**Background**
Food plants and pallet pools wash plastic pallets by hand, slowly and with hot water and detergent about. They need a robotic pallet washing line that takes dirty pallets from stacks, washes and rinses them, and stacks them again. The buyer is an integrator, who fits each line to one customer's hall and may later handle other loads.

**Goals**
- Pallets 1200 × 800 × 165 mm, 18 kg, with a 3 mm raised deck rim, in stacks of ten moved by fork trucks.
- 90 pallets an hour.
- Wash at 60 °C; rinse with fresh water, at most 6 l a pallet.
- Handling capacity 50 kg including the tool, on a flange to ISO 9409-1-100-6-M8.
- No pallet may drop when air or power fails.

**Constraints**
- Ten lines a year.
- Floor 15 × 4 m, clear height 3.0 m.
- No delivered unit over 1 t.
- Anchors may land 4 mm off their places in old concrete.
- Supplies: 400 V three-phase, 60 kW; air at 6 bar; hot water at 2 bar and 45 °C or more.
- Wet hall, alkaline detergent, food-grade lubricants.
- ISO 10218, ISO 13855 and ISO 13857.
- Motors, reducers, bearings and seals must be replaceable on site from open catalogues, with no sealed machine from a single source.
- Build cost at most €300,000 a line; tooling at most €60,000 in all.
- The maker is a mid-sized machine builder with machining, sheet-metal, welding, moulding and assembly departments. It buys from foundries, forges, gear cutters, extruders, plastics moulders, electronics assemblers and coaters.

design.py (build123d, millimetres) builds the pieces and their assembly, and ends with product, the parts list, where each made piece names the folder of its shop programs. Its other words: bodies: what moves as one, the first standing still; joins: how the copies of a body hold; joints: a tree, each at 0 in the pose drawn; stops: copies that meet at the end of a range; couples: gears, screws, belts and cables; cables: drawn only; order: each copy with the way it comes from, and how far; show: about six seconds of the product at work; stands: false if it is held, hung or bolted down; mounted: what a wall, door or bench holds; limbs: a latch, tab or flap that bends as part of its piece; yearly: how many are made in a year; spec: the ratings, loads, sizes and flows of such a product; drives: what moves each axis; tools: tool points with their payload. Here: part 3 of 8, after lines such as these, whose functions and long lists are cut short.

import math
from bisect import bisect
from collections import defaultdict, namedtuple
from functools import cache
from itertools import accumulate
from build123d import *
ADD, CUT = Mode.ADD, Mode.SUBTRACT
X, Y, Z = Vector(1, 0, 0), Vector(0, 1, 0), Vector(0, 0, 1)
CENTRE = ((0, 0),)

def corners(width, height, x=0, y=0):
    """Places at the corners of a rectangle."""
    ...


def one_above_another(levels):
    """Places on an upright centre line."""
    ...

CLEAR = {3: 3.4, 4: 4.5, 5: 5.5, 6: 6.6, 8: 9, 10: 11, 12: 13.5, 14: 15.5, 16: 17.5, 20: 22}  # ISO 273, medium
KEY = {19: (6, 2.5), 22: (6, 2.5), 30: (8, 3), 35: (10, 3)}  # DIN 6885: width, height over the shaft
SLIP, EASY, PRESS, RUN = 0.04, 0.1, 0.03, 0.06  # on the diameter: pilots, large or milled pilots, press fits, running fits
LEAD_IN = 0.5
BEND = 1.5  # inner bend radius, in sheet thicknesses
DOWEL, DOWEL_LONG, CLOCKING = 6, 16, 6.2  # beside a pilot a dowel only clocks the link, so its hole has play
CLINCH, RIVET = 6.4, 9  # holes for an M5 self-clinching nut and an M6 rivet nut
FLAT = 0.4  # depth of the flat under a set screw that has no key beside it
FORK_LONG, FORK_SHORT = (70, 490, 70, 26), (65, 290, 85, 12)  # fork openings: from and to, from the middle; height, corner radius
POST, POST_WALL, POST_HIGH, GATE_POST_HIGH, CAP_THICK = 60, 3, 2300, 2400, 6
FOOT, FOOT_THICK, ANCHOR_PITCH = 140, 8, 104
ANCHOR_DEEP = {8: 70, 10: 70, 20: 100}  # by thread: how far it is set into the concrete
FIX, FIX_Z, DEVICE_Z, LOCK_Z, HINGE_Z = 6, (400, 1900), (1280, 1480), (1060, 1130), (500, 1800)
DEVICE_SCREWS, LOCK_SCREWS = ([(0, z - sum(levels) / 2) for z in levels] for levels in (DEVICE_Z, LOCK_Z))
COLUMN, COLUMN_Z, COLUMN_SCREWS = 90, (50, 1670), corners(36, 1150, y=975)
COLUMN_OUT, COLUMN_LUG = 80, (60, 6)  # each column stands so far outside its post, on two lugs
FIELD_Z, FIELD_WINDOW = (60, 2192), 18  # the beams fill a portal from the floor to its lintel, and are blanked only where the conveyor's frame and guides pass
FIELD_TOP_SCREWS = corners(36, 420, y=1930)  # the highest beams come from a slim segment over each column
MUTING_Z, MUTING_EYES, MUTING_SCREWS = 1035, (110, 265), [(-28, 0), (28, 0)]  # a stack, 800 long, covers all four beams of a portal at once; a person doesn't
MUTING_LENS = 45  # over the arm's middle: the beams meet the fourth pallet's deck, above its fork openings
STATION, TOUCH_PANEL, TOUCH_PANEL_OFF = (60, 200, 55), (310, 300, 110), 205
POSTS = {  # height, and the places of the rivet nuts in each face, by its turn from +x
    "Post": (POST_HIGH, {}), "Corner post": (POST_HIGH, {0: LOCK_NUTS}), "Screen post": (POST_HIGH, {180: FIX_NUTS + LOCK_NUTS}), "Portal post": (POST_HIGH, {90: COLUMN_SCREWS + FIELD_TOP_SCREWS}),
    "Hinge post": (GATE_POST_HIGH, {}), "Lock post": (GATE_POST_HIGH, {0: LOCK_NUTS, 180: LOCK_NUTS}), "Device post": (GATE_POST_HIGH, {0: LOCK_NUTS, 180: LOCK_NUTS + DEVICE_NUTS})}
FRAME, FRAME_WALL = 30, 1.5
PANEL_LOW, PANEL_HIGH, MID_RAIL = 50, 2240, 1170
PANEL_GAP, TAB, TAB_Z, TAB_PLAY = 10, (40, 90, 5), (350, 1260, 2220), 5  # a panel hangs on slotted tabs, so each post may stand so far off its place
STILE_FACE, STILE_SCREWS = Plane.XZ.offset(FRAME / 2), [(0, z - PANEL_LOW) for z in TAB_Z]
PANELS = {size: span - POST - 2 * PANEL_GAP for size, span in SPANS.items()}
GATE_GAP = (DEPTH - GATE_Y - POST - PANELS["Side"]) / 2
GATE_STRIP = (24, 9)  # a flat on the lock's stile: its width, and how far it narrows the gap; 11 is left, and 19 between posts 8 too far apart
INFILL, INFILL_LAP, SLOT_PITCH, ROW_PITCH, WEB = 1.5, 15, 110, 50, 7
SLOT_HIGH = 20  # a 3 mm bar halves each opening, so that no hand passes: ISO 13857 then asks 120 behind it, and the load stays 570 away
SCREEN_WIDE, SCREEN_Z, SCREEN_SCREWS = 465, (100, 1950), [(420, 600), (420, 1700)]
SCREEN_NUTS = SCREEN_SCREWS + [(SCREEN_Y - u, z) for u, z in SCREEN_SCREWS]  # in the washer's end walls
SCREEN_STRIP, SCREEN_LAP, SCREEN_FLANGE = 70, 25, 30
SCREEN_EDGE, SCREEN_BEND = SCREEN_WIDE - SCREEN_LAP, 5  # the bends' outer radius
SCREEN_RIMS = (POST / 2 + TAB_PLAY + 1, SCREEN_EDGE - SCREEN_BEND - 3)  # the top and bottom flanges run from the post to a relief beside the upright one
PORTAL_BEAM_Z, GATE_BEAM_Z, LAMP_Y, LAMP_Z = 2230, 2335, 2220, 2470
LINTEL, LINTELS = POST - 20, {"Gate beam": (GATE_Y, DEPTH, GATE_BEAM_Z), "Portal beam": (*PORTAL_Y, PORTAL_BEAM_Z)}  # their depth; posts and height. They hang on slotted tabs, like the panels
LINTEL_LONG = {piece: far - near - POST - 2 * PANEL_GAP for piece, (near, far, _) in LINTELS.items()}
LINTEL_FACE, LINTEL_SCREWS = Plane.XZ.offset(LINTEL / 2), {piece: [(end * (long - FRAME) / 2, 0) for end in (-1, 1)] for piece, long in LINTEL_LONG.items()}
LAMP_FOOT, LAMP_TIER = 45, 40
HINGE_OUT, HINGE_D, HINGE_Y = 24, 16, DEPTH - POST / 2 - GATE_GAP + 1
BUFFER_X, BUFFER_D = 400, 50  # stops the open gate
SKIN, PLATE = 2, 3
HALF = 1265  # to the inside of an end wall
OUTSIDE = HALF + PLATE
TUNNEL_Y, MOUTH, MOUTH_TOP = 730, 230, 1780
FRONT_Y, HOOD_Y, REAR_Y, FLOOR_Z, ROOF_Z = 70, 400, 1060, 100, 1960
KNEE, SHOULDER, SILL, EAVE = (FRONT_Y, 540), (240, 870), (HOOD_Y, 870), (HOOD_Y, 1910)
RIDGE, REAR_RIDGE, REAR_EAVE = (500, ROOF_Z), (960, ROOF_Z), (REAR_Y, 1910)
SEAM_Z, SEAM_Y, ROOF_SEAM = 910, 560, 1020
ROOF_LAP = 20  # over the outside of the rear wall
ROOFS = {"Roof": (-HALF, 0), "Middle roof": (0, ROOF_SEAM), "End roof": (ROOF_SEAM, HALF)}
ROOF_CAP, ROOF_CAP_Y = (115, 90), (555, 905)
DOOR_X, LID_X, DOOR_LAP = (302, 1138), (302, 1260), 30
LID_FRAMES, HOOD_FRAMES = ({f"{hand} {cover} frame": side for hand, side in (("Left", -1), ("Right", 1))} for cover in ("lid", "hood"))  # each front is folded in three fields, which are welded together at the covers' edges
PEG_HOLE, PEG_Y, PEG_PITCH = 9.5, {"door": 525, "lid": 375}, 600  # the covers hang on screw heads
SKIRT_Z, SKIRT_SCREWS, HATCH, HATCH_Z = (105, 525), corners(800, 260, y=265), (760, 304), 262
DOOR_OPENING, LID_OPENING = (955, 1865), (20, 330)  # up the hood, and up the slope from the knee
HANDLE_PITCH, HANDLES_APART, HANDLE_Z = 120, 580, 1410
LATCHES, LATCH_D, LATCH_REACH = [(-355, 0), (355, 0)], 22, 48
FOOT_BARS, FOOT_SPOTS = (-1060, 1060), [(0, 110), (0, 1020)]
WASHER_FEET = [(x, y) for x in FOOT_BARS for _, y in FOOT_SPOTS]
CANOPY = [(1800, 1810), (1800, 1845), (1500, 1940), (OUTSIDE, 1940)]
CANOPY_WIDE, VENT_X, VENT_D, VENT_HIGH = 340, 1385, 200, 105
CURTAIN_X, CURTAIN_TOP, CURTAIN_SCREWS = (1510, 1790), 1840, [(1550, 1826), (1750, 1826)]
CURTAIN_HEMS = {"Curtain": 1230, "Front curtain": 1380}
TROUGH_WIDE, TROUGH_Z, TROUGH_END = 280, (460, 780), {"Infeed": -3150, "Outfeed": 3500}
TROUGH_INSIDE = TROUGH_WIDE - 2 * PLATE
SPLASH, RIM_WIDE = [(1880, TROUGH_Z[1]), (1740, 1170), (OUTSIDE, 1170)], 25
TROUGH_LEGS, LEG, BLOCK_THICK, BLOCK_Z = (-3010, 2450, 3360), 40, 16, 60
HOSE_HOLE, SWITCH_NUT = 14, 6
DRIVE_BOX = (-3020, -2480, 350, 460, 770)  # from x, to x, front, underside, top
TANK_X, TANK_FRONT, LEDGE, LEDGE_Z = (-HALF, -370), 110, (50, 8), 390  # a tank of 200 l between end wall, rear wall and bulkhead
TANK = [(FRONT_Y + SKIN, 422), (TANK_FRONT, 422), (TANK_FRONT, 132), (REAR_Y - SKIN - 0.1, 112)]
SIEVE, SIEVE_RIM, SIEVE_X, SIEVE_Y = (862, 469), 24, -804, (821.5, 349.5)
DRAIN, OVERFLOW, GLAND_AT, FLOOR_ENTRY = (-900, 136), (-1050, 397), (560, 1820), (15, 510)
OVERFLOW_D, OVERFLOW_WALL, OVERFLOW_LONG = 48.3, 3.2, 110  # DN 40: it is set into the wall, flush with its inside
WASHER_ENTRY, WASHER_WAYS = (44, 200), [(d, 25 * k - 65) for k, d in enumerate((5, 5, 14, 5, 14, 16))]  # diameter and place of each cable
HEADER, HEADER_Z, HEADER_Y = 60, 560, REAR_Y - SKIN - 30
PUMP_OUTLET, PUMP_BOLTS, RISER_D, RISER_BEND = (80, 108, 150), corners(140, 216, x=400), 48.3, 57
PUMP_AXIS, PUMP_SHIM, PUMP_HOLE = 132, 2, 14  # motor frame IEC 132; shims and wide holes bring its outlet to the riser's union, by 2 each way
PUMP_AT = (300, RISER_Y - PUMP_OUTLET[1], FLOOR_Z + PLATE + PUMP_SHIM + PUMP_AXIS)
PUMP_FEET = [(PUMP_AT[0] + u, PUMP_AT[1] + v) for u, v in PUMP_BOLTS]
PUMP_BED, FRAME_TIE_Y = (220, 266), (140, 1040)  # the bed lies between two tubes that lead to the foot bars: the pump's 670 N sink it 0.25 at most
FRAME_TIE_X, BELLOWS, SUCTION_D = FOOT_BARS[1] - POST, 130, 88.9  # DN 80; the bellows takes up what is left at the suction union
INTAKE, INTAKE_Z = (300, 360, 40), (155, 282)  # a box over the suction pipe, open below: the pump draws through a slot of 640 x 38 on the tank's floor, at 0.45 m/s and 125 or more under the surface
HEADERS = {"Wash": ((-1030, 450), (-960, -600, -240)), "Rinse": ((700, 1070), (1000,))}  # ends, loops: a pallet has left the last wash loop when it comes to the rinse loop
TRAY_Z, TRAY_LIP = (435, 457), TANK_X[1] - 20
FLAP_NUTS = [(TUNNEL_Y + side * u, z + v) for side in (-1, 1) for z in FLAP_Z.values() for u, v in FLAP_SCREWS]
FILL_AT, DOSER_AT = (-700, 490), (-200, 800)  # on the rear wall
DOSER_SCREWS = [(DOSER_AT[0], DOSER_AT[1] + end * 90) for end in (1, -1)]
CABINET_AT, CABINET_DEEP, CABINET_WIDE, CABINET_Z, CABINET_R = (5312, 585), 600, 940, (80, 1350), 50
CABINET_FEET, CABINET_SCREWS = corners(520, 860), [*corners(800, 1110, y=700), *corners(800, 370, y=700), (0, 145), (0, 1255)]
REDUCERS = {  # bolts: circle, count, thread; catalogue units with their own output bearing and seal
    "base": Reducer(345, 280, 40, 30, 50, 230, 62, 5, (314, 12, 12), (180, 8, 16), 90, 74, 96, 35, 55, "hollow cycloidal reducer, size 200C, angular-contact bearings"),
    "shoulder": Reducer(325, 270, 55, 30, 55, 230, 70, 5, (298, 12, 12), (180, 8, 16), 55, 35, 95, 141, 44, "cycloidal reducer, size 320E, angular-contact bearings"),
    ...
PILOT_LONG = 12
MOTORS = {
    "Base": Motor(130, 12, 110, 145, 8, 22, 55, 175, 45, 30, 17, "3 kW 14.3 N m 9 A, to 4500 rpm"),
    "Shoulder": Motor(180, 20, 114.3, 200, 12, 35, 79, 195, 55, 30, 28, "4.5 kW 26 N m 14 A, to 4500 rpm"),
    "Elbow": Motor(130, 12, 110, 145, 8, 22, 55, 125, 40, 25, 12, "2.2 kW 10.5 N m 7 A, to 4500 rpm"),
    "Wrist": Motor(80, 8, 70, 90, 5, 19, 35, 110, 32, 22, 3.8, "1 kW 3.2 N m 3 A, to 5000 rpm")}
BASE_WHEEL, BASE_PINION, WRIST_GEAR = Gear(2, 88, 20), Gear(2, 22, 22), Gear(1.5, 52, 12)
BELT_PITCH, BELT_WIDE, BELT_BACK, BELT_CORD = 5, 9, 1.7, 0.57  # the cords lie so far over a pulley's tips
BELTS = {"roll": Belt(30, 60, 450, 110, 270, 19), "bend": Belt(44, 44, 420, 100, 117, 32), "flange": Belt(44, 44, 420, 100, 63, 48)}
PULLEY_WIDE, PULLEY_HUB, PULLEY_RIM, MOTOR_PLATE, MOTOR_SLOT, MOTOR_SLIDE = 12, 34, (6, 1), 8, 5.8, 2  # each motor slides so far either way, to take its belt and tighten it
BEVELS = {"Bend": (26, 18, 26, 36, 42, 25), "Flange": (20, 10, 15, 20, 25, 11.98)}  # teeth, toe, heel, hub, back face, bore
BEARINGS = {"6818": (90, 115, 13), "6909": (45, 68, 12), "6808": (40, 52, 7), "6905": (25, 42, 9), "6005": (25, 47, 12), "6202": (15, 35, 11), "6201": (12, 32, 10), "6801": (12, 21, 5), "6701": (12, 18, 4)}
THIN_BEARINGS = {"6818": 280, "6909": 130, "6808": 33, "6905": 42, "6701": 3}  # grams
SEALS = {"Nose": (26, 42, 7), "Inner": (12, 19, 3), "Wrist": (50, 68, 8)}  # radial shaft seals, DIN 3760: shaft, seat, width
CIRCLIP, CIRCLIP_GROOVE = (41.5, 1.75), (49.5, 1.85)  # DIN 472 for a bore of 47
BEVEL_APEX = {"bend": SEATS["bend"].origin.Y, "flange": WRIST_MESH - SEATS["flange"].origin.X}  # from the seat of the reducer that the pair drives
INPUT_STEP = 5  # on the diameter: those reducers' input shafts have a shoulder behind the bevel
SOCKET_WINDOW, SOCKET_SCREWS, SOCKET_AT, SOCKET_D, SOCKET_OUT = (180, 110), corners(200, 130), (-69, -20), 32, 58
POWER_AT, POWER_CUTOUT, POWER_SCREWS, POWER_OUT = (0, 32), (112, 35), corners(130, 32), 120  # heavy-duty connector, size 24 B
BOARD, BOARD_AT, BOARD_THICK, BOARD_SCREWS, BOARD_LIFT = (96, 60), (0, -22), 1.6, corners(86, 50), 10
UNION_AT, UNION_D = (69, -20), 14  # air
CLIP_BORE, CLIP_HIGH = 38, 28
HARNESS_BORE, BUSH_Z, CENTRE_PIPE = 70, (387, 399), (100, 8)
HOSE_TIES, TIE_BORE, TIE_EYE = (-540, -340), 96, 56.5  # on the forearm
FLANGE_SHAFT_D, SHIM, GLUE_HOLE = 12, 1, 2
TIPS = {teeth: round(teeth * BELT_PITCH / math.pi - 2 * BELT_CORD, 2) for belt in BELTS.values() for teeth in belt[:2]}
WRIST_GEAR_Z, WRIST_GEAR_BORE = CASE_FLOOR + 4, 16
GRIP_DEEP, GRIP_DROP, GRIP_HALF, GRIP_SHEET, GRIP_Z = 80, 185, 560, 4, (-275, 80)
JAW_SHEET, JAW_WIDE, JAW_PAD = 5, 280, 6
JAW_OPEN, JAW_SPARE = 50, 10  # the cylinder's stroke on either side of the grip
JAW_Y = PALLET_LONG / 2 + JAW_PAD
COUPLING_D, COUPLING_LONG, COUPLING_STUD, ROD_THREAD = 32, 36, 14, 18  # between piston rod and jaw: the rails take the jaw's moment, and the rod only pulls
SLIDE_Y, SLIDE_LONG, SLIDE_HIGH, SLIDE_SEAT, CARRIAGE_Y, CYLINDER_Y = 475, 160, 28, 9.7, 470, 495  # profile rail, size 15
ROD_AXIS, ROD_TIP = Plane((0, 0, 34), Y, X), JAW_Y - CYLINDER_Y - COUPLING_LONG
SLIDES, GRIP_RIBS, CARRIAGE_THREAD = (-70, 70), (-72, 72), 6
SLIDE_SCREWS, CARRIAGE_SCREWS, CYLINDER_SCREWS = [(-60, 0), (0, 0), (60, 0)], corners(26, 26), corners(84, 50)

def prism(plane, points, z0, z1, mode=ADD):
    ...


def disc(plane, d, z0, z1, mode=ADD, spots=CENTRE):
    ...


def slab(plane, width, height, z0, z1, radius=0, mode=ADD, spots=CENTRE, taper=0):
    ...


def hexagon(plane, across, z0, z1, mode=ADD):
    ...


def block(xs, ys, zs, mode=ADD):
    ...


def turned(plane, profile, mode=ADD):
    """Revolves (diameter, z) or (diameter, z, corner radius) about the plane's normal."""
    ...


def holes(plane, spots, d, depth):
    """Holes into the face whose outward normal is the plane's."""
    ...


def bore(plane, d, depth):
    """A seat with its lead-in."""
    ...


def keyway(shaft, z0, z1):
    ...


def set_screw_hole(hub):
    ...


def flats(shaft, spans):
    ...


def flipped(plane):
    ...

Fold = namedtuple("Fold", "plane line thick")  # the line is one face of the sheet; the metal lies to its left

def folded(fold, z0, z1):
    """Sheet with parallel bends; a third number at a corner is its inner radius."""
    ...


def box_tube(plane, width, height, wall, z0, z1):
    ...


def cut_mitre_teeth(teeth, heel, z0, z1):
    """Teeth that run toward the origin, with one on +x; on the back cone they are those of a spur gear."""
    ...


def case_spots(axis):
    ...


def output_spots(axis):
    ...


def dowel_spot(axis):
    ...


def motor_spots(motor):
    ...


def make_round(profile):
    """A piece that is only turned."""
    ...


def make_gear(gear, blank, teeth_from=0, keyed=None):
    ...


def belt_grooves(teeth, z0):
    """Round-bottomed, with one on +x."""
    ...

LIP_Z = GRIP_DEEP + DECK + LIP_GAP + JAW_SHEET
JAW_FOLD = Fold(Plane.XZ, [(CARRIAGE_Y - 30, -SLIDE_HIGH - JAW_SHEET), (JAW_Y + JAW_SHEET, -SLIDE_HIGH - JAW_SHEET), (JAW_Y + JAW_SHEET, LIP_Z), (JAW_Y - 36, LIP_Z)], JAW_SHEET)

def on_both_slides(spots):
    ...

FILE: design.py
def make_jaw():
    """It slides on the back of the beam, presses on the edge of the pallet's deck, and hooks two lips under the deck."""
    with BuildPart() as jaw:
        folded(JAW_FOLD, -JAW_WIDE / 2, JAW_WIDE / 2)
        block((JAW_Y - 40, JAW_Y + 10), (-FORK_SHORT[0] - 15, FORK_SHORT[0] + 15), (LIP_Z - 16, LIP_Z), CUT)
        for side in (1, -1):
            prism(Plane.XY, [(CARRIAGE_Y - 30, side * 90), (JAW_Y - 36, side * JAW_WIDE / 2), (CARRIAGE_Y - 30, side * JAW_WIDE / 2)], -40, 0, CUT)
        disc(Plane.XY, CLEAR[4], -40, 0, CUT, [(CARRIAGE_Y + u, v) for u, v in on_both_slides(CARRIAGE_SCREWS)])
        disc(Plane.YZ, CLEAR[10], JAW_Y, JAW_Y + JAW_SHEET, CUT, [(0, GRIP_SHEET + 34)])
    return jaw.part


def make_jaw_pad():
    with BuildPart() as pad:
        slab(Plane.XY, JAW_WIDE - 20, 38, 0, JAW_PAD, 4)
    return pad.part


# ================================================================ Arm: bought units
def spigot(d):
    """What slides into a milled bore of that size."""
    return d - (SLIP if d < 150 else EASY)


def make_reducer_case(axis):
    unit = REDUCERS[axis]
    with BuildPart() as case:
        disc(Plane.XY, unit.outside, 0, unit.flange)
        turned(Plane.XY, [(0, -PILOT_LONG), (unit.pilot - 2, -PILOT_LONG), (spigot(unit.pilot), 1 - PILOT_LONG), (spigot(unit.pilot), unit.top), (0, unit.top)])
        disc(Plane.XY, unit.pilot - 16, -unit.spigot, 0)
        disc(Plane.XY, spigot(unit.output) + RUN, -unit.spigot, unit.top, CUT)
        disc(Plane.XY, unit.output + 10 + RUN, 2 - RUN / 2, 12 + RUN / 2, CUT)  # race of the output bearing
        disc(Plane.XY, CLEAR[unit.case_bolts[2]], 0, unit.flange, CUT, case_spots(axis))
    return case.part


def make_reducer_output(axis):
    unit = REDUCERS[axis]
    face, thread = Plane.XY.offset(unit.face), unit.output_bolts[2]
    with BuildPart() as output:
        turned(Plane.XY, [(0, -unit.spigot), (spigot(unit.output), -unit.spigot), (spigot(unit.output), unit.face - LEAD_IN), (unit.output - 1, unit.face), (0, unit.face)])
        disc(Plane.XY, unit.output + 10, 2, 12)
        disc(Plane.XY, unit.input + RUN, -unit.spigot, 11, CUT)
        if axis in BEVEL_APEX:
            disc(Plane.XY, unit.input + INPUT_STEP + RUN, -unit.spigot, 0, CUT)
        disc(Plane.XY, unit.input + 20 + RUN, -4 - RUN / 2, 4 + RUN / 2, CUT)
        if axis == "base":
            holes(face, CENTRE, *CENTRE_PIPE)
        if "hollow" in unit.kind:
            holes(face, CENTRE, unit.input + RUN, unit.face)  # an anvil reaches the input's end here, while its wheel or tube is pressed on
        holes(face, output_spots(axis), thread, 2 * thread)
        holes(face, dowel_spot(axis), DOWEL, 10)
    return output.part


def make_centre_pipe():
    """Keeps the harness off the turning input of axis 1"""
    unit, (seat, deep) = REDUCERS["base"], CENTRE_PIPE
    inside, outside, collar = unit.bore - 6, unit.bore - 2, seat - EASY
    return make_round([(inside, -unit.reach), (outside, -unit.reach), (outside, unit.face - deep), (collar - 1, unit.face - deep), (collar, unit.face - deep + LEAD_IN), (collar, unit.face), (inside, unit.face)])


def make_reducer_input(axis):
    unit = REDUCERS[axis]
    with BuildPart() as shaft:
        disc(Plane.XY, unit.input + 0.01, -unit.reach, 10)
        disc(Plane.XY, unit.input + 20, -4, 4)
        if unit.bore:
            disc(Plane.XY, unit.bore + 0.02 * (unit.bore in KEY), -unit.reach, 10, CUT)
        else:
            shoulder = BEVEL_APEX[axis] + BEVELS[axis.title()][4] + SHIM
            disc(Plane.XY, unit.input + INPUT_STEP, shoulder, 0)
            flats(unit.input, [(-unit.reach, shoulder)])
        if unit.bore in KEY:
            keyway(unit.bore, -unit.reach, -10)
    return shaft.part


def make_wrist_gear():
    hole, tips, wide = WRIST_GEAR_BORE, WRIST_GEAR.module * (WRIST_GEAR.teeth + 2), WRIST_GEAR.width
    return make_gear(WRIST_GEAR, [(hole + 1, 0), (tips, 0), (tips, wide), (hole + 1, wide), (hole, wide - LEAD_IN), (hole, LEAD_IN)])


def make_pulley(axis):
    """From its motor's flange."""
    belt, shaft, (proud, thick) = BELTS[axis], MOTORS["Wrist"].shaft, PULLEY_RIM
    top = belt.level + PULLEY_WIDE
    with BuildPart() as pulley:
        disc(Plane.XY, TIPS[belt.pulley], belt.level, top)
        belt_grooves(belt.pulley, belt.level)
        for z in (belt.level - thick, top):
            disc(Plane.XY, TIPS[belt.pulley] + proud, z, z + thick)
        disc(Plane.XY, PULLEY_HUB, MOTOR_PLATE + 1, belt.level)
        bore(flipped(Plane.XY.offset(MOTOR_PLATE + 1)), shaft, top)
        keyway(shaft, 0, top + thick)
        set_screw_hole(f"{axis.title()} pulley")
    return pulley.part


def make_belt(axis):
    """About its wheel, with its pulley on +x. Only its back is drawn"""
    belt = BELTS[axis]
    wheel, pulley = TIPS[belt.wheel] / 2, TIPS[belt.pulley] / 2
    lean = (wheel - pulley) / belt.centres
    leaves = lambda x, radius, side: (x + radius * lean, side * radius * math.sqrt(1 - lean ** 2))
    with BuildPart() as back:
        with BuildSketch():
            for more, mode in ((BELT_BACK, ADD), (0, CUT)):
                ends = ((0, wheel + more), (belt.centres, pulley + more))
                with BuildLine():
                    for (x, radius), side in zip(ends, (-1, 1)):
                        ThreePointArc(leaves(x, radius, 1), (x + side * radius, 0), leaves(x, radius, -1))
                        Line(*[leaves(*end, side) for end in ends])
                make_face(mode=mode)
        extrude(amount=BELT_WIDE / 2, both=True)
    return back.part


def make_motor_stator(size):
    motor = MOTORS[size]
    with BuildPart() as stator:
        slab(Plane.XY, motor.flange, motor.flange, 0, motor.ear, motor.flange / 8)
        disc(Plane.XY, motor.flange - 4, 0, motor.stator)
        turned(Plane.XY, [(0, 0), (motor.pilot - SLIP, 0), (motor.pilot - SLIP, -3.5), (motor.pilot - 1, -4), (0, -4)])
        disc(Plane.XY, motor.shaft + RUN, -4, motor.stator, CUT)
        disc(Plane.XY, motor.flange / 2 + 1, 20 - RUN, motor.stator - 15 + RUN, CUT)
        disc(Plane.XY, motor.thread if size == "Wrist" else CLEAR[motor.thread], 0, motor.ear, CUT, motor_spots(motor))
    return stator.part


def make_motor_rotor(size):
    motor = MOTORS[size]
    width, proud = KEY[motor.shaft]
    with BuildPart() as rotor:
        disc(Plane.XY, motor.shaft, -motor.shaft_long, motor.stator + motor.brake + 10)
        chamfer(rotor.edges().sort_by(Axis.Z)[0], LEAD_IN)
        disc(Plane.XY, motor.flange / 2, 20, motor.stator - 15)
        block((0, motor.shaft / 2 + proud), (-width / 2, width / 2), (2 - motor.shaft_long, -10))
    return rotor.part


def make_motor_brake(size):
    motor = MOTORS[size]
    with BuildPart() as brake:
        disc(Plane.XY, 0.7 * motor.flange, motor.stator, motor.stator + motor.brake)
        disc(Plane.XZ, 20, 0, motor.flange / 2 - 2, spots=[(0, motor.stator + 20)])  # keyed socket for power, brake and encoder
        disc(Plane.XY, motor.shaft + 1, motor.stator, motor.stator + motor.brake, CUT)
    return brake.part


def make_motor_encoder(size):
    motor = MOTORS[size]
    foot = motor.stator + motor.brake
    with BuildPart() as encoder:
        turned(Plane.XY.offset(foot), [(motor.shaft + 1, 0), (56, 0), (54, motor.encoder, 4), (0, motor.encoder), (0, 11), (motor.shaft + 1, 11)])
    return encoder.part


def raceway(size, play):
    """Where a bearing's two rings meet. A thin one's balls are drawn as a ridge on its inner ring"""
    inner, outer, wide = BEARINGS[size]
    land, groove = (inner + share * (outer - inner) + play for share in (0.32, 0.65))
    low, high = wide / 3 - play, 2 * wide / 3 + play
    return [(land, 0), *[(land, low), (groove, low), (groove, high), (land, high)] * (size in THIN_BEARINGS), (land, wide)]


def make_bearing_inner(size):
    inner, _, wide = BEARINGS[size]
    return make_round([(inner, 0), *raceway(size, 0), (inner, wide)])


def make_bearing_outer(size):
    _, outer, wide = BEARINGS[size]
    return make_round([(outer - 0.6, 0), (outer, 0.3), (outer, wide - 0.3), (outer - 0.6, wide), *raceway(size, RUN)[::-1]])


def make_bevel(size):
    """One gear of a lapped mitre pair, from the apex. Its spiral teeth are drawn straight"""
    teeth, toe, heel, hub, back, hole = BEVELS[size]
    addendum = math.sqrt(2) * heel / teeth
    on_tip_cone = lambda d: (d, d / 2 * (heel - addendum) / (heel + addendum))
    with BuildPart() as bevel:
        turned(Plane.XY, [(hole, toe), (2 * toe, toe), on_tip_cone(2 * toe * (1 + addendum / heel)), on_tip_cone(2 * heel + 1), (2 * heel + 1, heel - 0.5),
                          (2 * heel - 4, heel + 2), (hub, heel + 2), (hub, back), (hole, back)])
        cut_mitre_teeth(teeth, heel, toe - 2, heel + 3)
        block((-hole / 3, hole / 3), (round(hole) / 2 - FLAT, hole / 2), (toe, back))
        set_screw_hole(f"{size} bevel")
    return bevel.part


def make_shim(size):
    """Lies between a bevel's back and a shoulder or bearing. It is stacked to the measured seat, and sets the mounting distance within 0.05."""
    inner, outer, _ = BEARINGS[size]
    wall = (outer - inner) / 8
    return make_bar(inner + 2 * wall, SHIM, wall - 0.05)


def make_lid_shim():
    """Lies behind the outer ring of a wrist gear's bearing in the lid, and leaves 0.03 of end play."""
    return make_bar(BEARINGS["6201"][1] - 0.2, SHIM, 2.4)


def make_circlip():
    """Drawn as it sits in its groove, without its eyes"""
    (inside, thick), outside = CIRCLIP, CIRCLIP_GROOVE[0]
    with BuildPart() as clip:
        disc(Plane.XY, outside, -thick, 0)
        disc(Plane.XY, inside, -thick, 0, CUT)
        block((0, outside), (-6, 6), (-thick, 0), CUT)
    return clip.part


def make_shaft_seal(kind):
    """Its open side, toward +z, faces the oil. The lip is drawn 0.15 into the shaft."""
    shaft, seat, wide = SEALS[kind]
    heel, spring, case, outside = shaft + 0.8, shaft + 0.4 * (seat - shaft), seat - 0.25 * (seat - shaft), seat + 3 * PRESS
    return make_round([(heel, 0), (outside, 0), (outside, wide), (case, wide), (case, 0.3 * wide), (spring, 0.3 * wide), (spring, wide), (heel, wide), (shaft - 0.3, 0.7 * wide), (heel, 0.4 * wide)])


def make_socket():
    return make_round([(0, -22), (SOCKET_D, -22), (SOCKET_D, 0), (42, 0), (42, 4), (36, 4), (36, 46), (26, SOCKET_OUT), (0, SOCKET_OUT)])

def make_power_socket():
    """A bulkhead housing with its hood latched on."""
    wide, high = POWER_CUTOUT
    with BuildPart() as socket:
        slab(Plane.XY, 140, 43, 0, 5, 4)
        slab(Plane.XY, 120, 43, 0, POWER_OUT - 25, 8)
        disc(Plane.XY, 40, 0, POWER_OUT)
        slab(Plane.XY, wide - 1, high - 1, -18, 0, 2)
        disc(Plane.XY, CLEAR[4], 0, 5, CUT, POWER_SCREWS)
    return socket.part


def make_air_union():
    with BuildPart() as union:
        disc(Plane.XY, UNION_D, -16, 14)
        hexagon(Plane.XY, 17, 0, 5)
        disc(Plane.XY, 6, -16, 14, CUT)
    return union.part


def make_harness_clip():
    with BuildPart() as clip:
        disc(Plane.XY, 8, -12, 0)
        hexagon(Plane.XY, 13, 0, 8)
        for d, mode in ((CLIP_BORE + 6, ADD), (CLIP_BORE, CUT)):
            disc(Plane.XZ, d, -10, 10, mode, [(0, CLIP_HIGH)])
    return clip.part


def make_hose_tie():
    with BuildPart() as tie:
        for wall, mode in ((3.2, ADD), (0, CUT)):
            disc(Plane.YZ, TIE_BORE + wall, -4.5, 4.5, mode)
            disc(Plane.YZ, 14 + wall, -4.5, 4.5, mode, [(0, -TIE_EYE)])
    return tie.part


def make_nut(thread, across, high):
    with BuildPart() as nut:
        hexagon(Plane.XY, across, 0, high)
        disc(Plane.XY, thread, 0, high, CUT)
    return nut.part


def make_clinch_nut():
    return make_round([(5, -0.9), (CLINCH, -0.9), (CLINCH, 0), (8.7, 0), (8.7, 2), (5, 2)])


def make_rivet_nut():
    """Closed at its end. Its thin head and the bulge behind the wall are left off"""
    return make_round([(6.4, 0), (RIVET, 0), (RIVET, -22), (0, -22), (0, -19), (FIX, -19), (FIX, -5), (6.4, -5)])


def make_lock_nut():
    """ISO 7040 M20."""
    with BuildPart() as nut:
        add(make_nut(20, 30, 18))
        turned(Plane.XY, [(20, 18), (28, 18), (28, 24, 2), (20, 24)])
    return nut.part


def make_board_pillar():
    with BuildPart() as pillar:
        hexagon(Plane.XY, 5.5, 0, BOARD_LIFT)
        disc(Plane.XY, 3, -PLATE, 0)
        disc(Plane.XY, 3, 3, BOARD_LIFT, CUT)
    return pillar.part


def make_slide_rail():
    with BuildPart() as rail:
        prism(Plane.YZ, [(-7.5, 0), (7.5, 0), (7.5, 7), (6, 9), (7.5, 11), (7.5, 15), (-7.5, 15), (-7.5, 11), (-6, 9), (-7.5, 7)], -SLIDE_LONG / 2, SLIDE_LONG / 2)
        disc(Plane.XY, CLEAR[4], 0, 15, CUT, SLIDE_SCREWS)
        disc(Plane.XY, 7.5, SLIDE_SEAT, 15, CUT, SLIDE_SCREWS)
    return rail.part


def make_carriage():
    with BuildPart() as carriage:
        block((-30, 30), (-17, 17), (4.5, SLIDE_HIGH))
        prism(Plane.YZ, [(-7.55, 0), (7.55, 0), (7.55, 7), (6.05, 9), (7.55, 11), (7.55, 15.05), (-7.55, 15.05), (-7.55, 11), (-6.05, 9), (-7.55, 7)], -30, 30, CUT)
        holes(Plane.XY.offset(SLIDE_HIGH), CARRIAGE_SCREWS, 4, CARRIAGE_THREAD)
    return carriage.part


def make_cylinder():
    with BuildPart() as cylinder:
        slab(Plane.YZ, 68, 68, -55, 55, 4, spots=[(0, 34)])
        disc(Plane.YZ, 50 + RUN, -35 - JAW_SPARE, -15 + JAW_OPEN, CUT, [(0, 34)])
        disc(Plane.YZ, 16 + RUN, 0, 55, CUT, [(0, 34)])
        disc(Plane.XY, 6, 0, 10, CUT, CYLINDER_SCREWS)
    return cylinder.part


def make_piston():
    with BuildPart() as piston:
        turned(ROD_AXIS, [(0, -35), (50, -35), (50, -15), (16, -15), (16, ROD_TIP), (10, ROD_TIP), (10, ROD_TIP - ROD_THREAD), (0, ROD_TIP - ROD_THREAD)])
    return piston.part


def make_rod_coupling():
    """From the rod's end. Its stud swivels and shifts in its housing; the two are drawn as one"""
    with BuildPart() as coupling:
        disc(Plane.XY, 10, -COUPLING_STUD, 0)
        hexagon(Plane.XY, 17, 0, 6)
        disc(Plane.XY, COUPLING_D, 6, COUPLING_LONG - 10)
        hexagon(Plane.XY, 27, COUPLING_LONG - 10, COUPLING_LONG)
        holes(Plane.XY.offset(COUPLING_LONG), CENTRE, 10, ROD_THREAD)
    return coupling.part


# ================================================================ Fence
LAMP_FOLD = Fold(Plane.YZ, [(LAMP_Y + 20, LAMP_Z), (LAMP_Y - 45, LAMP_Z), (LAMP_Y - 45, GATE_BEAM_Z + POST / 2)], PLATE)


def post_faces(kind):
    return [(Plane.YZ.rotated((0, 0, turn)).offset(POST / 2), spots) for turn, spots in POSTS[kind][1].items()]


def make_post(kind):
    with BuildPart() as post:
        box_tube(Plane.XY, POST, POST, POST_WALL, FOOT_THICK, POSTS[kind][0] - CAP_THICK)
        for face, spots in post_faces(kind):
            holes(face, spots, RIVET, POST_WALL)
    return post.part


def make_post_foot():
    with BuildPart() as foot:
        slab(Plane.XY, FOOT, FOOT, 0, FOOT_THICK, 6)
        disc(Plane.XY, CLEAR[10], 0, FOOT_THICK, CUT, [*corners(ANCHOR_PITCH, ANCHOR_PITCH), (0, 0)])  # the middle hole drains the post
    return foot.part


def make_stile():
    with BuildPart() as stile:
        box_tube(Plane.XY, FRAME, FRAME, FRAME_WALL, 0, PANEL_HIGH)
        holes(STILE_FACE, STILE_SCREWS, RIVET, FRAME_WALL)
    return stile.part


def make_panel_tab(high=TAB[1]):
    long, _, thick = TAB
    with BuildPart() as tab:
        prism(Plane.XZ, [(0, -high / 2), (long, -high / 2, 6), (long, high / 2, 6), (0, high / 2)], -thick / 2, thick / 2)
        with BuildSketch(Plane.XZ):
            with Locations((PANEL_GAP + FRAME / 2, 0)):
                SlotCenterToCenter(2 * TAB_PLAY, CLEAR[FIX])
        extrude(amount=thick, both=True, mode=CUT)
    return tab.part


def make_tube(width, height, wall, long):
    """A length of rectangular tube along x, about its middle."""
    with BuildPart() as tube:
        box_tube(Plane.YZ, width, height, wall, -long / 2, long / 2)
    return tube.part


def make_rail(panel):
    return make_tube(FRAME, FRAME, FRAME_WALL, PANELS[panel] - 2 * FRAME)


def make_infill(panel):
    """Slots in a running bond, with a plain band behind each rail."""
    clear = PANELS[panel] - 2 * FRAME
    count = round(clear / SLOT_PITCH)
    pitch = round((clear + WEB) / count)
    rows = [low + ROW_PITCH * (k + 0.5) for low, high in ((FRAME + 10, MID_RAIL), (MID_RAIL, PANEL_HIGH - INFILL_LAP)) for k in range((high - low) // ROW_PITCH)]
    whole = [(pitch * (k - (count - 1 - row % 2) / 2), y) for row, y in enumerate(rows) for k in range(count - row % 2)]
    halves = [(side * pitch * (count - 0.5) / 2, y) for y in rows[1::2] for side in (1, -1)]
    frame = lambda wide, high, x, y: Wire.make_rect(wide, high, Plane((x, y, 0)))
    edge = frame(clear + 2 * INFILL_LAP, PANEL_HIGH - INFILL_LAP - 5, 0, PANEL_HIGH / 2)
    slots = [frame(long - WEB, SLOT_HIGH, x, y + side * (ROW_PITCH - WEB - SLOT_HIGH) / 2) for spots, long in ((whole, pitch), (halves, pitch / 2)) for x, y in spots for side in (1, -1)]
    with BuildPart() as infill:
        extrude(Face(edge, slots), INFILL, dir=Z)
    return infill.part


def make_lintel(piece):
    with BuildPart() as beam:
        add(make_tube(LINTEL, POST, POST_WALL, LINTEL_LONG[piece]))
        holes(LINTEL_FACE, LINTEL_SCREWS[piece], RIVET, POST_WALL)
    return beam.part


def make_gate_strip():
    """Narrows the gap between the gate and its lock's post; y runs from the stile's edge."""
    wide, proud = GATE_STRIP
    with BuildPart() as strip:
        block((-PLATE / 2, PLATE / 2), (-proud, wide - proud), (0, PANEL_HIGH))
    return strip.part


def make_lamp_bracket():
    with BuildPart() as bracket:
        folded(LAMP_FOLD, -14, 14)
        holes(Plane.XY.offset(LAMP_Z), [(0, LAMP_Y)], RIVET, PLATE)
    return bracket.part


def make_side_screen(hand):
    """Closes the gap between a post and the washer; its three free edges are folded toward the cell."""
    (low, top), (start, end), back = SCREEN_Z, SCREEN_RIMS, -hand * SKIN / 2
    with BuildPart() as screen:
        block((-SCREEN_LAP, SCREEN_EDGE - SCREEN_BEND), (low + SCREEN_BEND, top - SCREEN_BEND), (-SKIN / 2, SKIN / 2))
        for middle, outward_, long in (((SCREEN_EDGE, (low + top) / 2), X, top - low - 2 * SCREEN_BEND), (((start + end) / 2, top), Y, end - start), (((start + end) / 2, low), -Y, end - start)):
            section = Plane((*middle, back), outward_, outward_.cross(Z * hand))
            folded(Fold(section, [(-SCREEN_FLANGE, 0), (0, 0), (0, SCREEN_FLANGE)], SKIN), -long / 2, long / 2)
        disc(Plane.XY, CLEAR[FIX], -SKIN, SKIN, CUT, SCREEN_SCREWS)
        with BuildSketch():
            with Locations(*one_above_another(FIX_Z + LOCK_Z)):
                SlotCenterToCenter(2 * TAB_PLAY, CLEAR[FIX])
        extrude(amount=SKIN, both=True, mode=CUT)
    return screen.part


def make_screen_strip():
    """Carries an end wall on in front of the hood, where it laps the side screen."""
    with BuildPart() as strip:
        block((-PLATE / 2, PLATE / 2), (HOOD_Y - SCREEN_STRIP, HOOD_Y), (SILL[1], EAVE[1]))
    return strip.part


def make_post_cap():
    with BuildPart() as cap:
        slab(Plane.XY, POST, POST, 0, CAP_THICK, 2 * POST_WALL)
        slab(Plane.XY, POST - 2 * POST_WALL, POST - 2 * POST_WALL, -16, 0, POST_WALL)
    return cap.part


def make_anchor(thread, plate):
    """A wedge anchor with its nut; the cone at its foot spreads the clip above it."""
    foot = -plate - ANCHOR_DEEP[thread]
    with BuildPart() as anchor:
        turned(Plane.XY, [(0, foot), (thread, foot), (0.8 * thread, foot + thread), (thread, foot + thread), (thread, 1.6 * thread), (0, 1.6 * thread)])
        hexagon(Plane.XY, 1.6 * thread, 0, thread)
    return anchor.part


def make_hinge_pin():
    with BuildPart() as leaf:
        disc(Plane.XY, HINGE_D, -50, 0)
        disc(Plane.XY, 10 - RUN, 0, 35)
        block((-4, 4), (0, GATE_GAP - 1), (-50, 0))
    return leaf.part


def make_hinge_barrel():
    with BuildPart() as leaf:
        disc(Plane.XY, HINGE_D, 0, 50)
        block((0, HINGE_OUT - FRAME / 2), (-7, 7), (0, 50))
        disc(Plane.XY, 10, 0, 38, CUT)
    return leaf.part


def make_gate_buffer():
    top = PANEL_LOW + FRAME
    return make_round([(0, 0), (70, 0), (70, 5), (30, 8), (30, PANEL_LOW), (BUFFER_D, PANEL_LOW), (BUFFER_D, top, 4), (0, top)])


def make_gate_lock():
    """A guard lock whose magnet holds the gate's stile; z points away from the post."""
    stile = POST / 2 + GATE_GAP
    with BuildPart() as lock:
        block((-22, stile + FRAME), (-55, 55), (0, 22))
        block((stile + 2, stile + FRAME), (-55, 55), (FRAME / 2 + INFILL - POST / 2, 0))
        disc(Plane.XY, CLEAR[FIX], 0, 22, CUT, LOCK_SCREWS)
    return lock.part


def muting_faces(hand):
    return [Plane((hand * COLUMN_OUT + side * COLUMN / 2, MUTING_Z, COLUMN / 2), Z, X * side) for side in (1, -1)]


def make_light_curtain(hand):
    """The sender's column or, the other way round, the receiver's."""
    (low, top), (lug_high, lug_thick), middle = COLUMN_Z, COLUMN_LUG, hand * COLUMN_OUT
    with BuildPart() as column:
        slab(Plane.XZ, COLUMN, COLUMN, -top, -low, 8, spots=[(middle, COLUMN / 2)])
        for _, level in COLUMN_SCREWS[:2]:
            block((-hand * POST / 2, middle), (level - lug_high / 2, level + lug_high / 2), (0, lug_thick))
        disc(Plane.XY, CLEAR[FIX], 0, lug_thick, CUT, COLUMN_SCREWS)
        block((middle - FIELD_WINDOW / 2, middle + FIELD_WINDOW / 2), (FIELD_Z[0], top), (COLUMN - 3, COLUMN), CUT)
        for face in muting_faces(hand):
            holes(face, MUTING_SCREWS, FIX, 14)
    return column.part


def make_light_curtain_top():
    """Carries a column's field on to the lintel, with no blind zone between them"""
    span, deep = (COLUMN_Z[1], FIELD_Z[1]), 13
    with BuildPart() as segment:
        block((-24, 24), span, (0, PLATE))
        block((-11, 11), span, (0, deep))
        block((-FIELD_WINDOW / 2, FIELD_WINDOW / 2), span, (deep - 1, deep), CUT)
        disc(Plane.XY, CLEAR[FIX], 0, PLATE, CUT, FIELD_TOP_SCREWS)
    return segment.part


def make_muting_arm(up):
    """It stands out from a column along z; across the portal. up: the way along y to its top."""
    with BuildPart() as arm:
        slab(Plane.XY, 72, 60, 0, 5, 4)
        slab(Plane.XY, 30, 60, 0, MUTING_EYES[-1], 4)
        slab(Plane.YZ, 120, 40, -18, 18, 5, spots=[(0, z) for z in MUTING_EYES])
        disc(Plane.YZ, 18, 16, 18, CUT, [(up * MUTING_LENS, z) for z in MUTING_EYES])
        disc(Plane.XY, CLEAR[FIX], 0, 5, CUT, MUTING_SCREWS)
    return arm.part


def make_touch_panel():
    wide, high, deep = TOUCH_PANEL
    with BuildPart() as panel:
        slab(Plane.XY, wide, high, 0, deep, 10, spots=[(TOUCH_PANEL_OFF, 0)])
        block((-22, 60), (-125, 125), (0, 6))
        slab(Plane.XY, 200, 150, deep - 2, deep, mode=CUT, spots=[(TOUCH_PANEL_OFF, 45)])  # screen
        disc(Plane.XY, 40, deep, deep + 30, spots=[(TOUCH_PANEL_OFF + 115, -70)])  # stop button
        disc(Plane.XY, CLEAR[FIX], 0, 6, CUT, DEVICE_SCREWS)
    return panel.part


def make_stop_station():
    """From the top: emergency stop, reset, and the button that asks for a gate or a change of stacks"""
    wide, high, deep = STATION
    with BuildPart() as station:
        slab(Plane.XY, wide, high, 0, deep, 6)
        turned(Plane((0, 68, deep)), [(0, 0), (24, 0), (24, 16), (40, 16), (40, 30, 6), (0, 30)])
        disc(Plane.XY, 28, deep, deep + 10, spots=[(0, 0), (0, -68)])
        disc(Plane.XY, CLEAR[FIX], 0, deep, CUT, LOCK_SCREWS)
        disc(Plane.XY, 13, 6, deep, CUT, LOCK_SCREWS)
    return station.part


def make_lamp_stem():
    return make_round([(0, -13), (FIX, -13), (FIX, 0), (46, 0), (46, 6), (40, 20), (40, LAMP_FOOT), (0, LAMP_FOOT)])


def make_lamp_tier():
    return make_round([(0, 0), (40, 0), (40, LAMP_TIER, 2), (0, LAMP_TIER)])


# ================================================================ Washer: housing
def outward(line, by=SKIN):
    """A line of the housing, moved out to where a cover's outer face lies."""
    points = [Vector(p[:2]) for p in line]
    ways = [(b - a).normalized() for a, b in zip(points, points[1:])]
    moved = [p - Z.cross(a + b) * by / (1 + a.dot(b)) for p, a, b in zip(points, [ways[0], *ways], [*ways, ways[-1]])]
    return [(p.X, p.Y, (BEND + 1) * SKIN) for p in moved]


LOWER_FRONT_FOLD = Fold(Plane.YZ, [(HOOD_Y, SEAM_Z), SILL, SHOULDER, KNEE, (FRONT_Y, FLOOR_Z + PLATE)], SKIN)
HOOD_FRONT_FOLD = Fold(Plane.YZ, [(SEAM_Y, ROOF_Z), RIDGE, EAVE, (HOOD_Y, SEAM_Z)], SKIN)
ROOF_FOLD = Fold(Plane.YZ, [(REAR_Y + SKIN, REAR_EAVE[1] - 2 * ROOF_LAP), (REAR_Y + SKIN, REAR_EAVE[1] - SKIN / 2), REAR_RIDGE, (SEAM_Y, ROOF_Z)], SKIN)
DOOR_FOLD = Fold(Plane.YZ, outward([(SEAM_Y - 15, ROOF_Z), RIDGE, EAVE, (HOOD_Y, SEAM_Z + 10)]), SKIN)
LID_FOLD = Fold(Plane.YZ, outward([(HOOD_Y - 8, SILL[1]), SHOULDER, KNEE]), SKIN)
CANOPY_FOLD = Fold(Plane.XZ, CANOPY, SKIN)
RIM_FOLD = Fold(Plane.XZ, [(OUTSIDE + 5, SPLASH[-1][1]), *SPLASH[1::-1]], PLATE)  # it stops short of the fillet weld between plate and wall
SILL_FOLD = Fold(Plane.YZ, [(HOOD_Y, DOOR_OPENING[0] + 50), (HOOD_Y, DOOR_OPENING[0] + 25), (HOOD_Y + 10, DOOR_OPENING[0] + 5)], SKIN)
TANK_FOLD = Fold(Plane.YZ, TANK, PLATE)
INTAKE_FOLD = Fold(Plane.XY, [(-INTAKE[0], 0), (-INTAKE[0], -INTAKE[1], INTAKE[2] - PLATE), (0, -INTAKE[1])], PLATE)
SIEVE_FOLD = Fold(Plane.YZ, [(-SIEVE[1] / 2, SIEVE_RIM), (-SIEVE[1] / 2, 0), (SIEVE[1] / 2, 0), (SIEVE[1] / 2, SIEVE_RIM)], 1)
TRAY_FOLD = Fold(Plane.XZ, [(HALF - 0.1, TRAY_Z[1]), (TRAY_LIP, TRAY_Z[0]), (TRAY_LIP, TRAY_Z[0] - 17)], SKIN)
TROUGH_FOLD = Fold(Plane.YZ, [(-TROUGH_INSIDE / 2, 12), (-TROUGH_INSIDE / 2, 0), (TROUGH_INSIDE / 2, 0), (TROUGH_INSIDE / 2, 12)], SKIN)
TROUGH_FRONT = TUNNEL_Y - TROUGH_WIDE / 2
DRIVE_BOX_FOLD = Fold(Plane.YZ, [(TROUGH_FRONT, DRIVE_BOX[4]), (DRIVE_BOX[2], DRIVE_BOX[4]), (DRIVE_BOX[2], DRIVE_BOX[3])], SKIN)
BOX_END_FOLD = Fold(Plane.XY, [(0, TROUGH_FRONT), (0, DRIVE_BOX[2] + SKIN), (36, DRIVE_BOX[2] + SKIN)], PLATE)
BOX_MIDDLE, BOX_SCREWS = (DRIVE_BOX[3] + DRIVE_BOX[4]) / 2 - 3, corners(DRIVE_BOX[1] - DRIVE_BOX[0] - 40, 220)
BOX_END_FACE, BOX_END_SCREWS = Plane.XZ.offset(-DRIVE_BOX[2] - SKIN), [(20, z) for _, z in BOX_SCREWS[:2]]
LID_SLOPE = Vector(0, SHOULDER[0] - KNEE[0], SHOULDER[1] - KNEE[1]).normalized()
LID_FACE = Plane(Vector(0, *KNEE) + LID_SLOPE * 105, X, X.cross(LID_SLOPE)).offset(SKIN)
COLLAR_HALF, RIB_X = (LID_X[1] - LID_X[0]) / 2 - DOOR_LAP - 1, (DOOR_X[1] - DOOR_X[0]) / 2 - DOOR_LAP - 15
COLLAR_FOLD = Fold(Plane((0, *KNEE), X, LID_FACE.z_dir), [(-COLLAR_HALF, LID_OPENING[1] - 30), (-COLLAR_HALF, LID_OPENING[0] + 5), (COLLAR_HALF, LID_OPENING[0] + 5), (COLLAR_HALF, LID_OPENING[1] - 30)], SKIN)
DOOR_FACE = Plane((0, HOOD_Y - SKIN, HANDLE_Z), X, -Y)
HANDLES = [(-HANDLES_APART / 2, 0), (HANDLES_APART / 2, 0)]


def handle_spots(handles):
    return [(u, v + end * HANDLE_PITCH / 2) for u, v in handles for end in (1, -1)]


def peg_spots(cover, middle=0):
    return [(middle + end * PEG_PITCH / 2, PEG_Y[cover]) for end in (1, -1)]


SKIRT_FACES = {side: Plane((side * sum(DOOR_X) / 2, FRONT_Y, 0), X, -Y) for side in (1, -1)}
REAR_HATCH = Plane((60, REAR_Y, 0), -X, Y)  # to the heaters' and probes' heads
DOSE_AT = (FILL_AT[0] + 150, FILL_AT[1])  # where the detergent hose enters
LID_SEATS = {piece: Plane((side * sum(LID_X) / 2, *KNEE), X, LID_FACE.z_dir) for piece, side in LID_FRAMES.items()}
EDGE_SWITCHES = [(end * ((LID_X[1] - LID_X[0]) / 2 - 14), 40) for end in (1, -1)]  # under both corners of a lid's free edge: they drop out before it gapes 5, with its collar still in the opening
TOP_SWITCHES = {
    **{piece: (ROOF_Z, [(side * sum(DOOR_X) / 2, PEG_Y["door"])]) for piece, side in HOOD_FRAMES.items()},
    **{piece: (SILL[1], [(side * sum(LID_X) / 2, PEG_Y["lid"])]) for piece, side in LID_FRAMES.items()}}
CLINCHED = {  # the outer faces that have nuts behind them, and the nuts' places
    **{piece: [(Plane.XY.offset(SILL[1]), peg_spots("lid", side * sum(LID_X) / 2)), (SKIRT_FACES[side], SKIRT_SCREWS)] for piece, side in LID_FRAMES.items()},
    **{piece: [(Plane.XY.offset(ROOF_Z), peg_spots("door", side * sum(DOOR_X) / 2))] for piece, side in HOOD_FRAMES.items()},
    "Rear wall": [(Plane((0, REAR_Y, 0), Z, Y), [(z, x) for x, z in DOSER_SCREWS]), (REAR_HATCH, SKIRT_SCREWS)],
    "Cabinet front": [(Plane.YZ.offset(CABINET_DEEP / 2), CABINET_SCREWS)]}


def clinch_holes(piece):
    for face, spots in CLINCHED[piece]:
        holes(face, spots, CLINCH, SKIN)


def switch_seats(piece):
    """Where the covers' switches look out through a sheet; z points inward from its inner face."""
    z, spots = TOP_SWITCHES.get(piece, (0, []))
    faces = [(Plane.XY.offset(z), spots)] + [(seat, EDGE_SWITCHES) for frame, seat in LID_SEATS.items() if frame == piece]
    return [Plane(face.from_local_coords((*spot, -SKIN)), X, -face.z_dir) for face, spots in faces for spot in spots]


def switch_holes(piece):
    for seat in switch_seats(piece):
        holes(seat, CENTRE, CLEAR[12], SKIN)


def hatch(face):
    slab(face, *HATCH, -SKIN, 0, 10, CUT, [(0, HATCH_Z)])


def make_washer_floor():
    with BuildPart() as floor:
        block((-HALF, HALF), (FRONT_Y, REAR_Y), (FLOOR_Z, FLOOR_Z + PLATE))
        top = Plane.XY.offset(FLOOR_Z + PLATE)
        holes(top, PUMP_FEET, PUMP_HOLE, PLATE)
        holes(top, WASHER_FEET, 20, PLATE)
        slab(top, *WASHER_ENTRY, -PLATE, 0, 20, CUT, [FLOOR_ENTRY])
        slab(top, 8, 400, -PLATE, 0, mode=CUT, spots=[(x, 400) for x in range(600, 950, 25)])  # the pump motor's air comes in here
    return floor.part


def make_foot_bar():
    with BuildPart() as bar:
        slab(Plane.XY, POST, REAR_Y - FRONT_Y, 0, BLOCK_THICK, 6, spots=[(0, (FRONT_Y + REAR_Y) / 2)])
        disc(Plane.XY, 16, 0, BLOCK_THICK, CUT, FOOT_SPOTS)
    return bar.part


def make_frame_tie():
    return make_tube(POST, POST, POST_WALL, FRAME_TIE_Y[1] - FRAME_TIE_Y[0])


def make_pump_bearer():
    return make_tube(POST, POST, POST_WALL, 2 * FRAME_TIE_X - POST)


def make_pump_bed():
    with BuildPart() as bed:
        slab(Plane.XY, *PUMP_BED, 0, BLOCK_THICK, spots=[((PUMP_FEET[0][0] + PUMP_FEET[-1][0]) / 2, PUMP_AT[1])])
        disc(Plane.XY, PUMP_HOLE, 0, BLOCK_THICK, CUT, PUMP_FEET)
    return bed.part


def make_end_wall():
    low = TROUGH_Z[0]
    with BuildPart() as wall:
        prism(Plane.YZ, [(FRONT_Y, FLOOR_Z), (REAR_Y, FLOOR_Z), REAR_EAVE, REAR_RIDGE, RIDGE, EAVE, SILL, SHOULDER, KNEE], -PLATE / 2, PLATE / 2)
        slab(Plane.YZ, MOUTH, MOUTH_TOP - low - SKIN, -PLATE, PLATE, 5, CUT, [(TUNNEL_Y, (MOUTH_TOP + low + SKIN) / 2)])
        disc(Plane.YZ, RIVET, -PLATE, PLATE, CUT, SCREEN_NUTS)
    return wall.part


def make_infeed_wall():
    with BuildPart() as wall:
        add(make_end_wall())
        disc(Plane.YZ, CLINCH, -PLATE, PLATE, CUT, FLAP_NUTS)
    return wall.part


def make_lower_front():
    with BuildPart() as front:
        folded(LOWER_FRONT_FOLD, -LID_X[0], LID_X[0])
    return front.part


def make_lid_frame(piece):
    side = LID_FRAMES[piece]
    with BuildPart() as frame:
        folded(LOWER_FRONT_FOLD, *sorted((side * LID_X[0], side * HALF)))
        slab(LID_SEATS[piece], LID_X[1] - LID_X[0] - 2 * DOOR_LAP, LID_OPENING[1] - LID_OPENING[0], -5, 5, 10, CUT, [(0, sum(LID_OPENING) / 2)])
        hatch(SKIRT_FACES[side])
        clinch_holes(piece)
        switch_holes(piece)
    return frame.part


def make_hood_front():
    with BuildPart() as front:
        folded(HOOD_FRONT_FOLD, -DOOR_X[0], DOOR_X[0])
    return front.part


def make_hood_frame(piece):
    side = HOOD_FRAMES[piece]
    with BuildPart() as frame:
        folded(HOOD_FRONT_FOLD, *sorted((side * DOOR_X[0], side * HALF)))
        slab(Plane.XZ.offset(-HOOD_Y), DOOR_X[1] - DOOR_X[0] - 2 * DOOR_LAP, DOOR_OPENING[1] - DOOR_OPENING[0], -SKIN, 0, 10, CUT, [(side * sum(DOOR_X) / 2, sum(DOOR_OPENING) / 2)])
        clinch_holes(piece)
        switch_holes(piece)
    return frame.part


def make_roof(piece):
    with BuildPart() as roof:
        folded(ROOF_FOLD, *ROOFS[piece])
    return roof.part


def make_roof_cap():
    with BuildPart() as cap:
        slab(Plane.XY, *ROOF_CAP, 0, PLATE, 4)
    return cap.part


def make_rear_wall():
    inside = Plane.XZ.offset(SKIN - REAR_Y)
    with BuildPart() as wall:
        block((-HALF, HALF), (REAR_Y - SKIN, REAR_Y), (FLOOR_Z + PLATE, REAR_EAVE[1] - ROOF_LAP))
        holes(inside, [FILL_AT, (HEADERS["Rinse"][1][0], HEADER_Z)], 21, SKIN)
        holes(inside, [DRAIN], 42, SKIN)
        holes(inside, [OVERFLOW], OVERFLOW_D + 0.1, SKIN)
        holes(inside, [GLAND_AT], SOCKET_D + 0.5, SKIN)
        hatch(REAR_HATCH)
        slab(inside, 8, 220, -SKIN, 0, mode=CUT, spots=[(x, HATCH_Z) for x in range(740, 1220, 20)])  # the pump motor's air leaves here
        clinch_holes("Rear wall")
        holes(inside, [DOSE_AT], HOSE_HOLE, SKIN)
    return wall.part


def make_hood_door():
    half = (DOOR_X[1] - DOOR_X[0]) / 2
    with BuildPart() as door:
        folded(DOOR_FOLD, -half, half)
        holes(DOOR_FACE, handle_spots(HANDLES), CLEAR[6], SKIN)
        holes(DOOR_FACE, LATCHES, LATCH_D + 0.5, SKIN)
        disc(Plane.XY.offset(ROOF_Z), PEG_HOLE, 0, SKIN, CUT, peg_spots("door"))
    return door.part


def make_service_lid():
    half = (LID_X[1] - LID_X[0]) / 2
    with BuildPart() as lid:
        folded(LID_FOLD, -half, half)
        holes(LID_FACE, handle_spots(HANDLES), CLEAR[6], SKIN + 1)
        disc(Plane.XY.offset(SILL[1]), PEG_HOLE, 0, SKIN, CUT, peg_spots("lid"))
    return lid.part


def make_door_rib():
    """Stiffens a door, keeps the spray out of its lap, and hooks behind the opening's lower edge"""
    low, high = DOOR_OPENING
    with BuildPart() as rib:
        prism(Plane.YZ, [(0, low + 5), (5, low + 5), (9, low - 12), (25, low - 12, 4), (25, high - 25, 10), (0, high - 25)], -PLATE / 2, PLATE / 2)
        slab(Plane.YZ, 25, 2 * LATCH_REACH + 10, -PLATE, PLATE, 3, CUT, [(0, HANDLE_Z)])  # the latch's tongue swings through here
    return rib.part


def make_door_sill():
    """Leads what runs down a door back inside"""
    with BuildPart() as sill:
        folded(SILL_FOLD, PLATE / 2 - RIB_X, RIB_X - PLATE / 2)
    return sill.part


def make_latch_body():
    """A quarter-turn latch; z points inward from the door's inner face, and x to the door's edge."""
    with BuildPart() as latch:
        disc(Plane.XY, 30, 0, 8)
        disc(Plane.XY, LATCH_D, -7, 0)
        slab(Plane.XY, 4, 4, 8, 11, spots=[(-9, -8), (8, 9)])  # stops
        disc(Plane.XY, 12 + RUN, -7, 8, CUT)
        disc(Plane.XY, 16 + RUN, 2 - RUN, 5 + RUN, CUT)
    return latch.part


def make_latch_cam():
    """Drawn open; a quarter turn takes its tongue behind the hood's sheet"""
    with BuildPart() as cam:
        turned(Plane.XY, [(0, -7), (12, -7), (12, 2), (16, 2), (16, 5), (12, 5), (12, 11), (0, 11)])
        block((-7, 7), (-LATCH_REACH, 0), (8.2, 11))
        block((-7, 7), (-LATCH_REACH, 10 - LATCH_REACH), (SKIN + 0.1, 11))
        slab(Plane.XY, 7, 7, -7, -1, mode=CUT)
    return cam.part


def make_lid_collar():
    """Leads what runs down a lid back inside"""
    with BuildPart() as collar:
        folded(COLLAR_FOLD, -20, 0)
    return collar.part


def make_skirt_cover():
    with BuildPart() as cover:
        slab(Plane.XY, DOOR_X[1] - DOOR_X[0], SKIRT_Z[1] - SKIRT_Z[0], 0, SKIN, 5, spots=[(0, sum(SKIRT_Z) / 2)])
        disc(Plane.XY, CLEAR[5], 0, SKIN, CUT, SKIRT_SCREWS)
    return cover.part


def make_bar(d, long, wall=0):
    """Round bar or pipe along z."""
    with BuildPart() as bar:
        disc(Plane.XY, d, 0, long)
        if wall:
            disc(Plane.XY, d - 2 * wall, 0, long, CUT)
    return bar.part


def make_canopy():
    with BuildPart() as canopy:
        folded(CANOPY_FOLD, -CANOPY_WIDE / 2, CANOPY_WIDE / 2)
        disc(Plane.XY, VENT_D - 2 * SKIN, MOUTH_TOP, ROOF_Z, CUT, [(VENT_X, 0)])
    return canopy.part


def make_canopy_side():
    with BuildPart() as side:
        prism(Plane.XZ, [*CANOPY, (OUTSIDE, CANOPY[0][1])], -PLATE / 2, PLATE / 2)
        disc(Plane.XZ, RIVET, -PLATE, PLATE, CUT, CURTAIN_SCREWS)
    return side.part


def make_vent_collar():
    return make_bar(VENT_D, VENT_HIGH, SKIN)


def make_curtain(piece):
    with BuildPart() as curtain:
        block(CURTAIN_X, (-1, 1), (CURTAIN_HEMS[piece], CURTAIN_TOP))
        disc(Plane.XZ, CLEAR[FIX], -1, 1, CUT, CURTAIN_SCREWS)
        for k in (1, 2, 3):
            x = CURTAIN_X[0] + k * (CURTAIN_X[1] - CURTAIN_X[0]) / 4
            block((x - 1.5, x + 1.5), (-1, 1), (CURTAIN_HEMS[piece], CURTAIN_TOP - 60), CUT)
    return curtain.part


def make_curtain_bar():
    with BuildPart() as bar:
        slab(Plane.XZ, CURTAIN_X[1] - CURTAIN_X[0], 24, -PLATE / 2, PLATE / 2, 3, spots=[(sum(CURTAIN_X) / 2, CURTAIN_SCREWS[0][1])])
        disc(Plane.XZ, CLEAR[FIX], -PLATE, PLATE, CUT, CURTAIN_SCREWS)
    return bar.part


def make_foot_block(wide=POST):
    with BuildPart() as foot:
        slab(Plane.XY, wide, wide, 0, BLOCK_THICK, 6)
        disc(Plane.XY, 16, 0, BLOCK_THICK, CUT)
    return foot.part


def make_leg_block():
    return make_foot_block(LEG)


# ================================================================ Washer: water
LOOP_HALF = HEADER_Y - TUNNEL_Y

SUCTION_LONG = PUMP_AT[0] - BELLOWS - TANK_X[1] - PLATE
RISER_LONG = HEADER_Z - RISER_BEND - PUMP_AT[2] - PUMP_OUTLET[2]
RISER_X = PUMP_AT[0] + PUMP_OUTLET[0]
GLAND_WAYS = corners(10, 10)
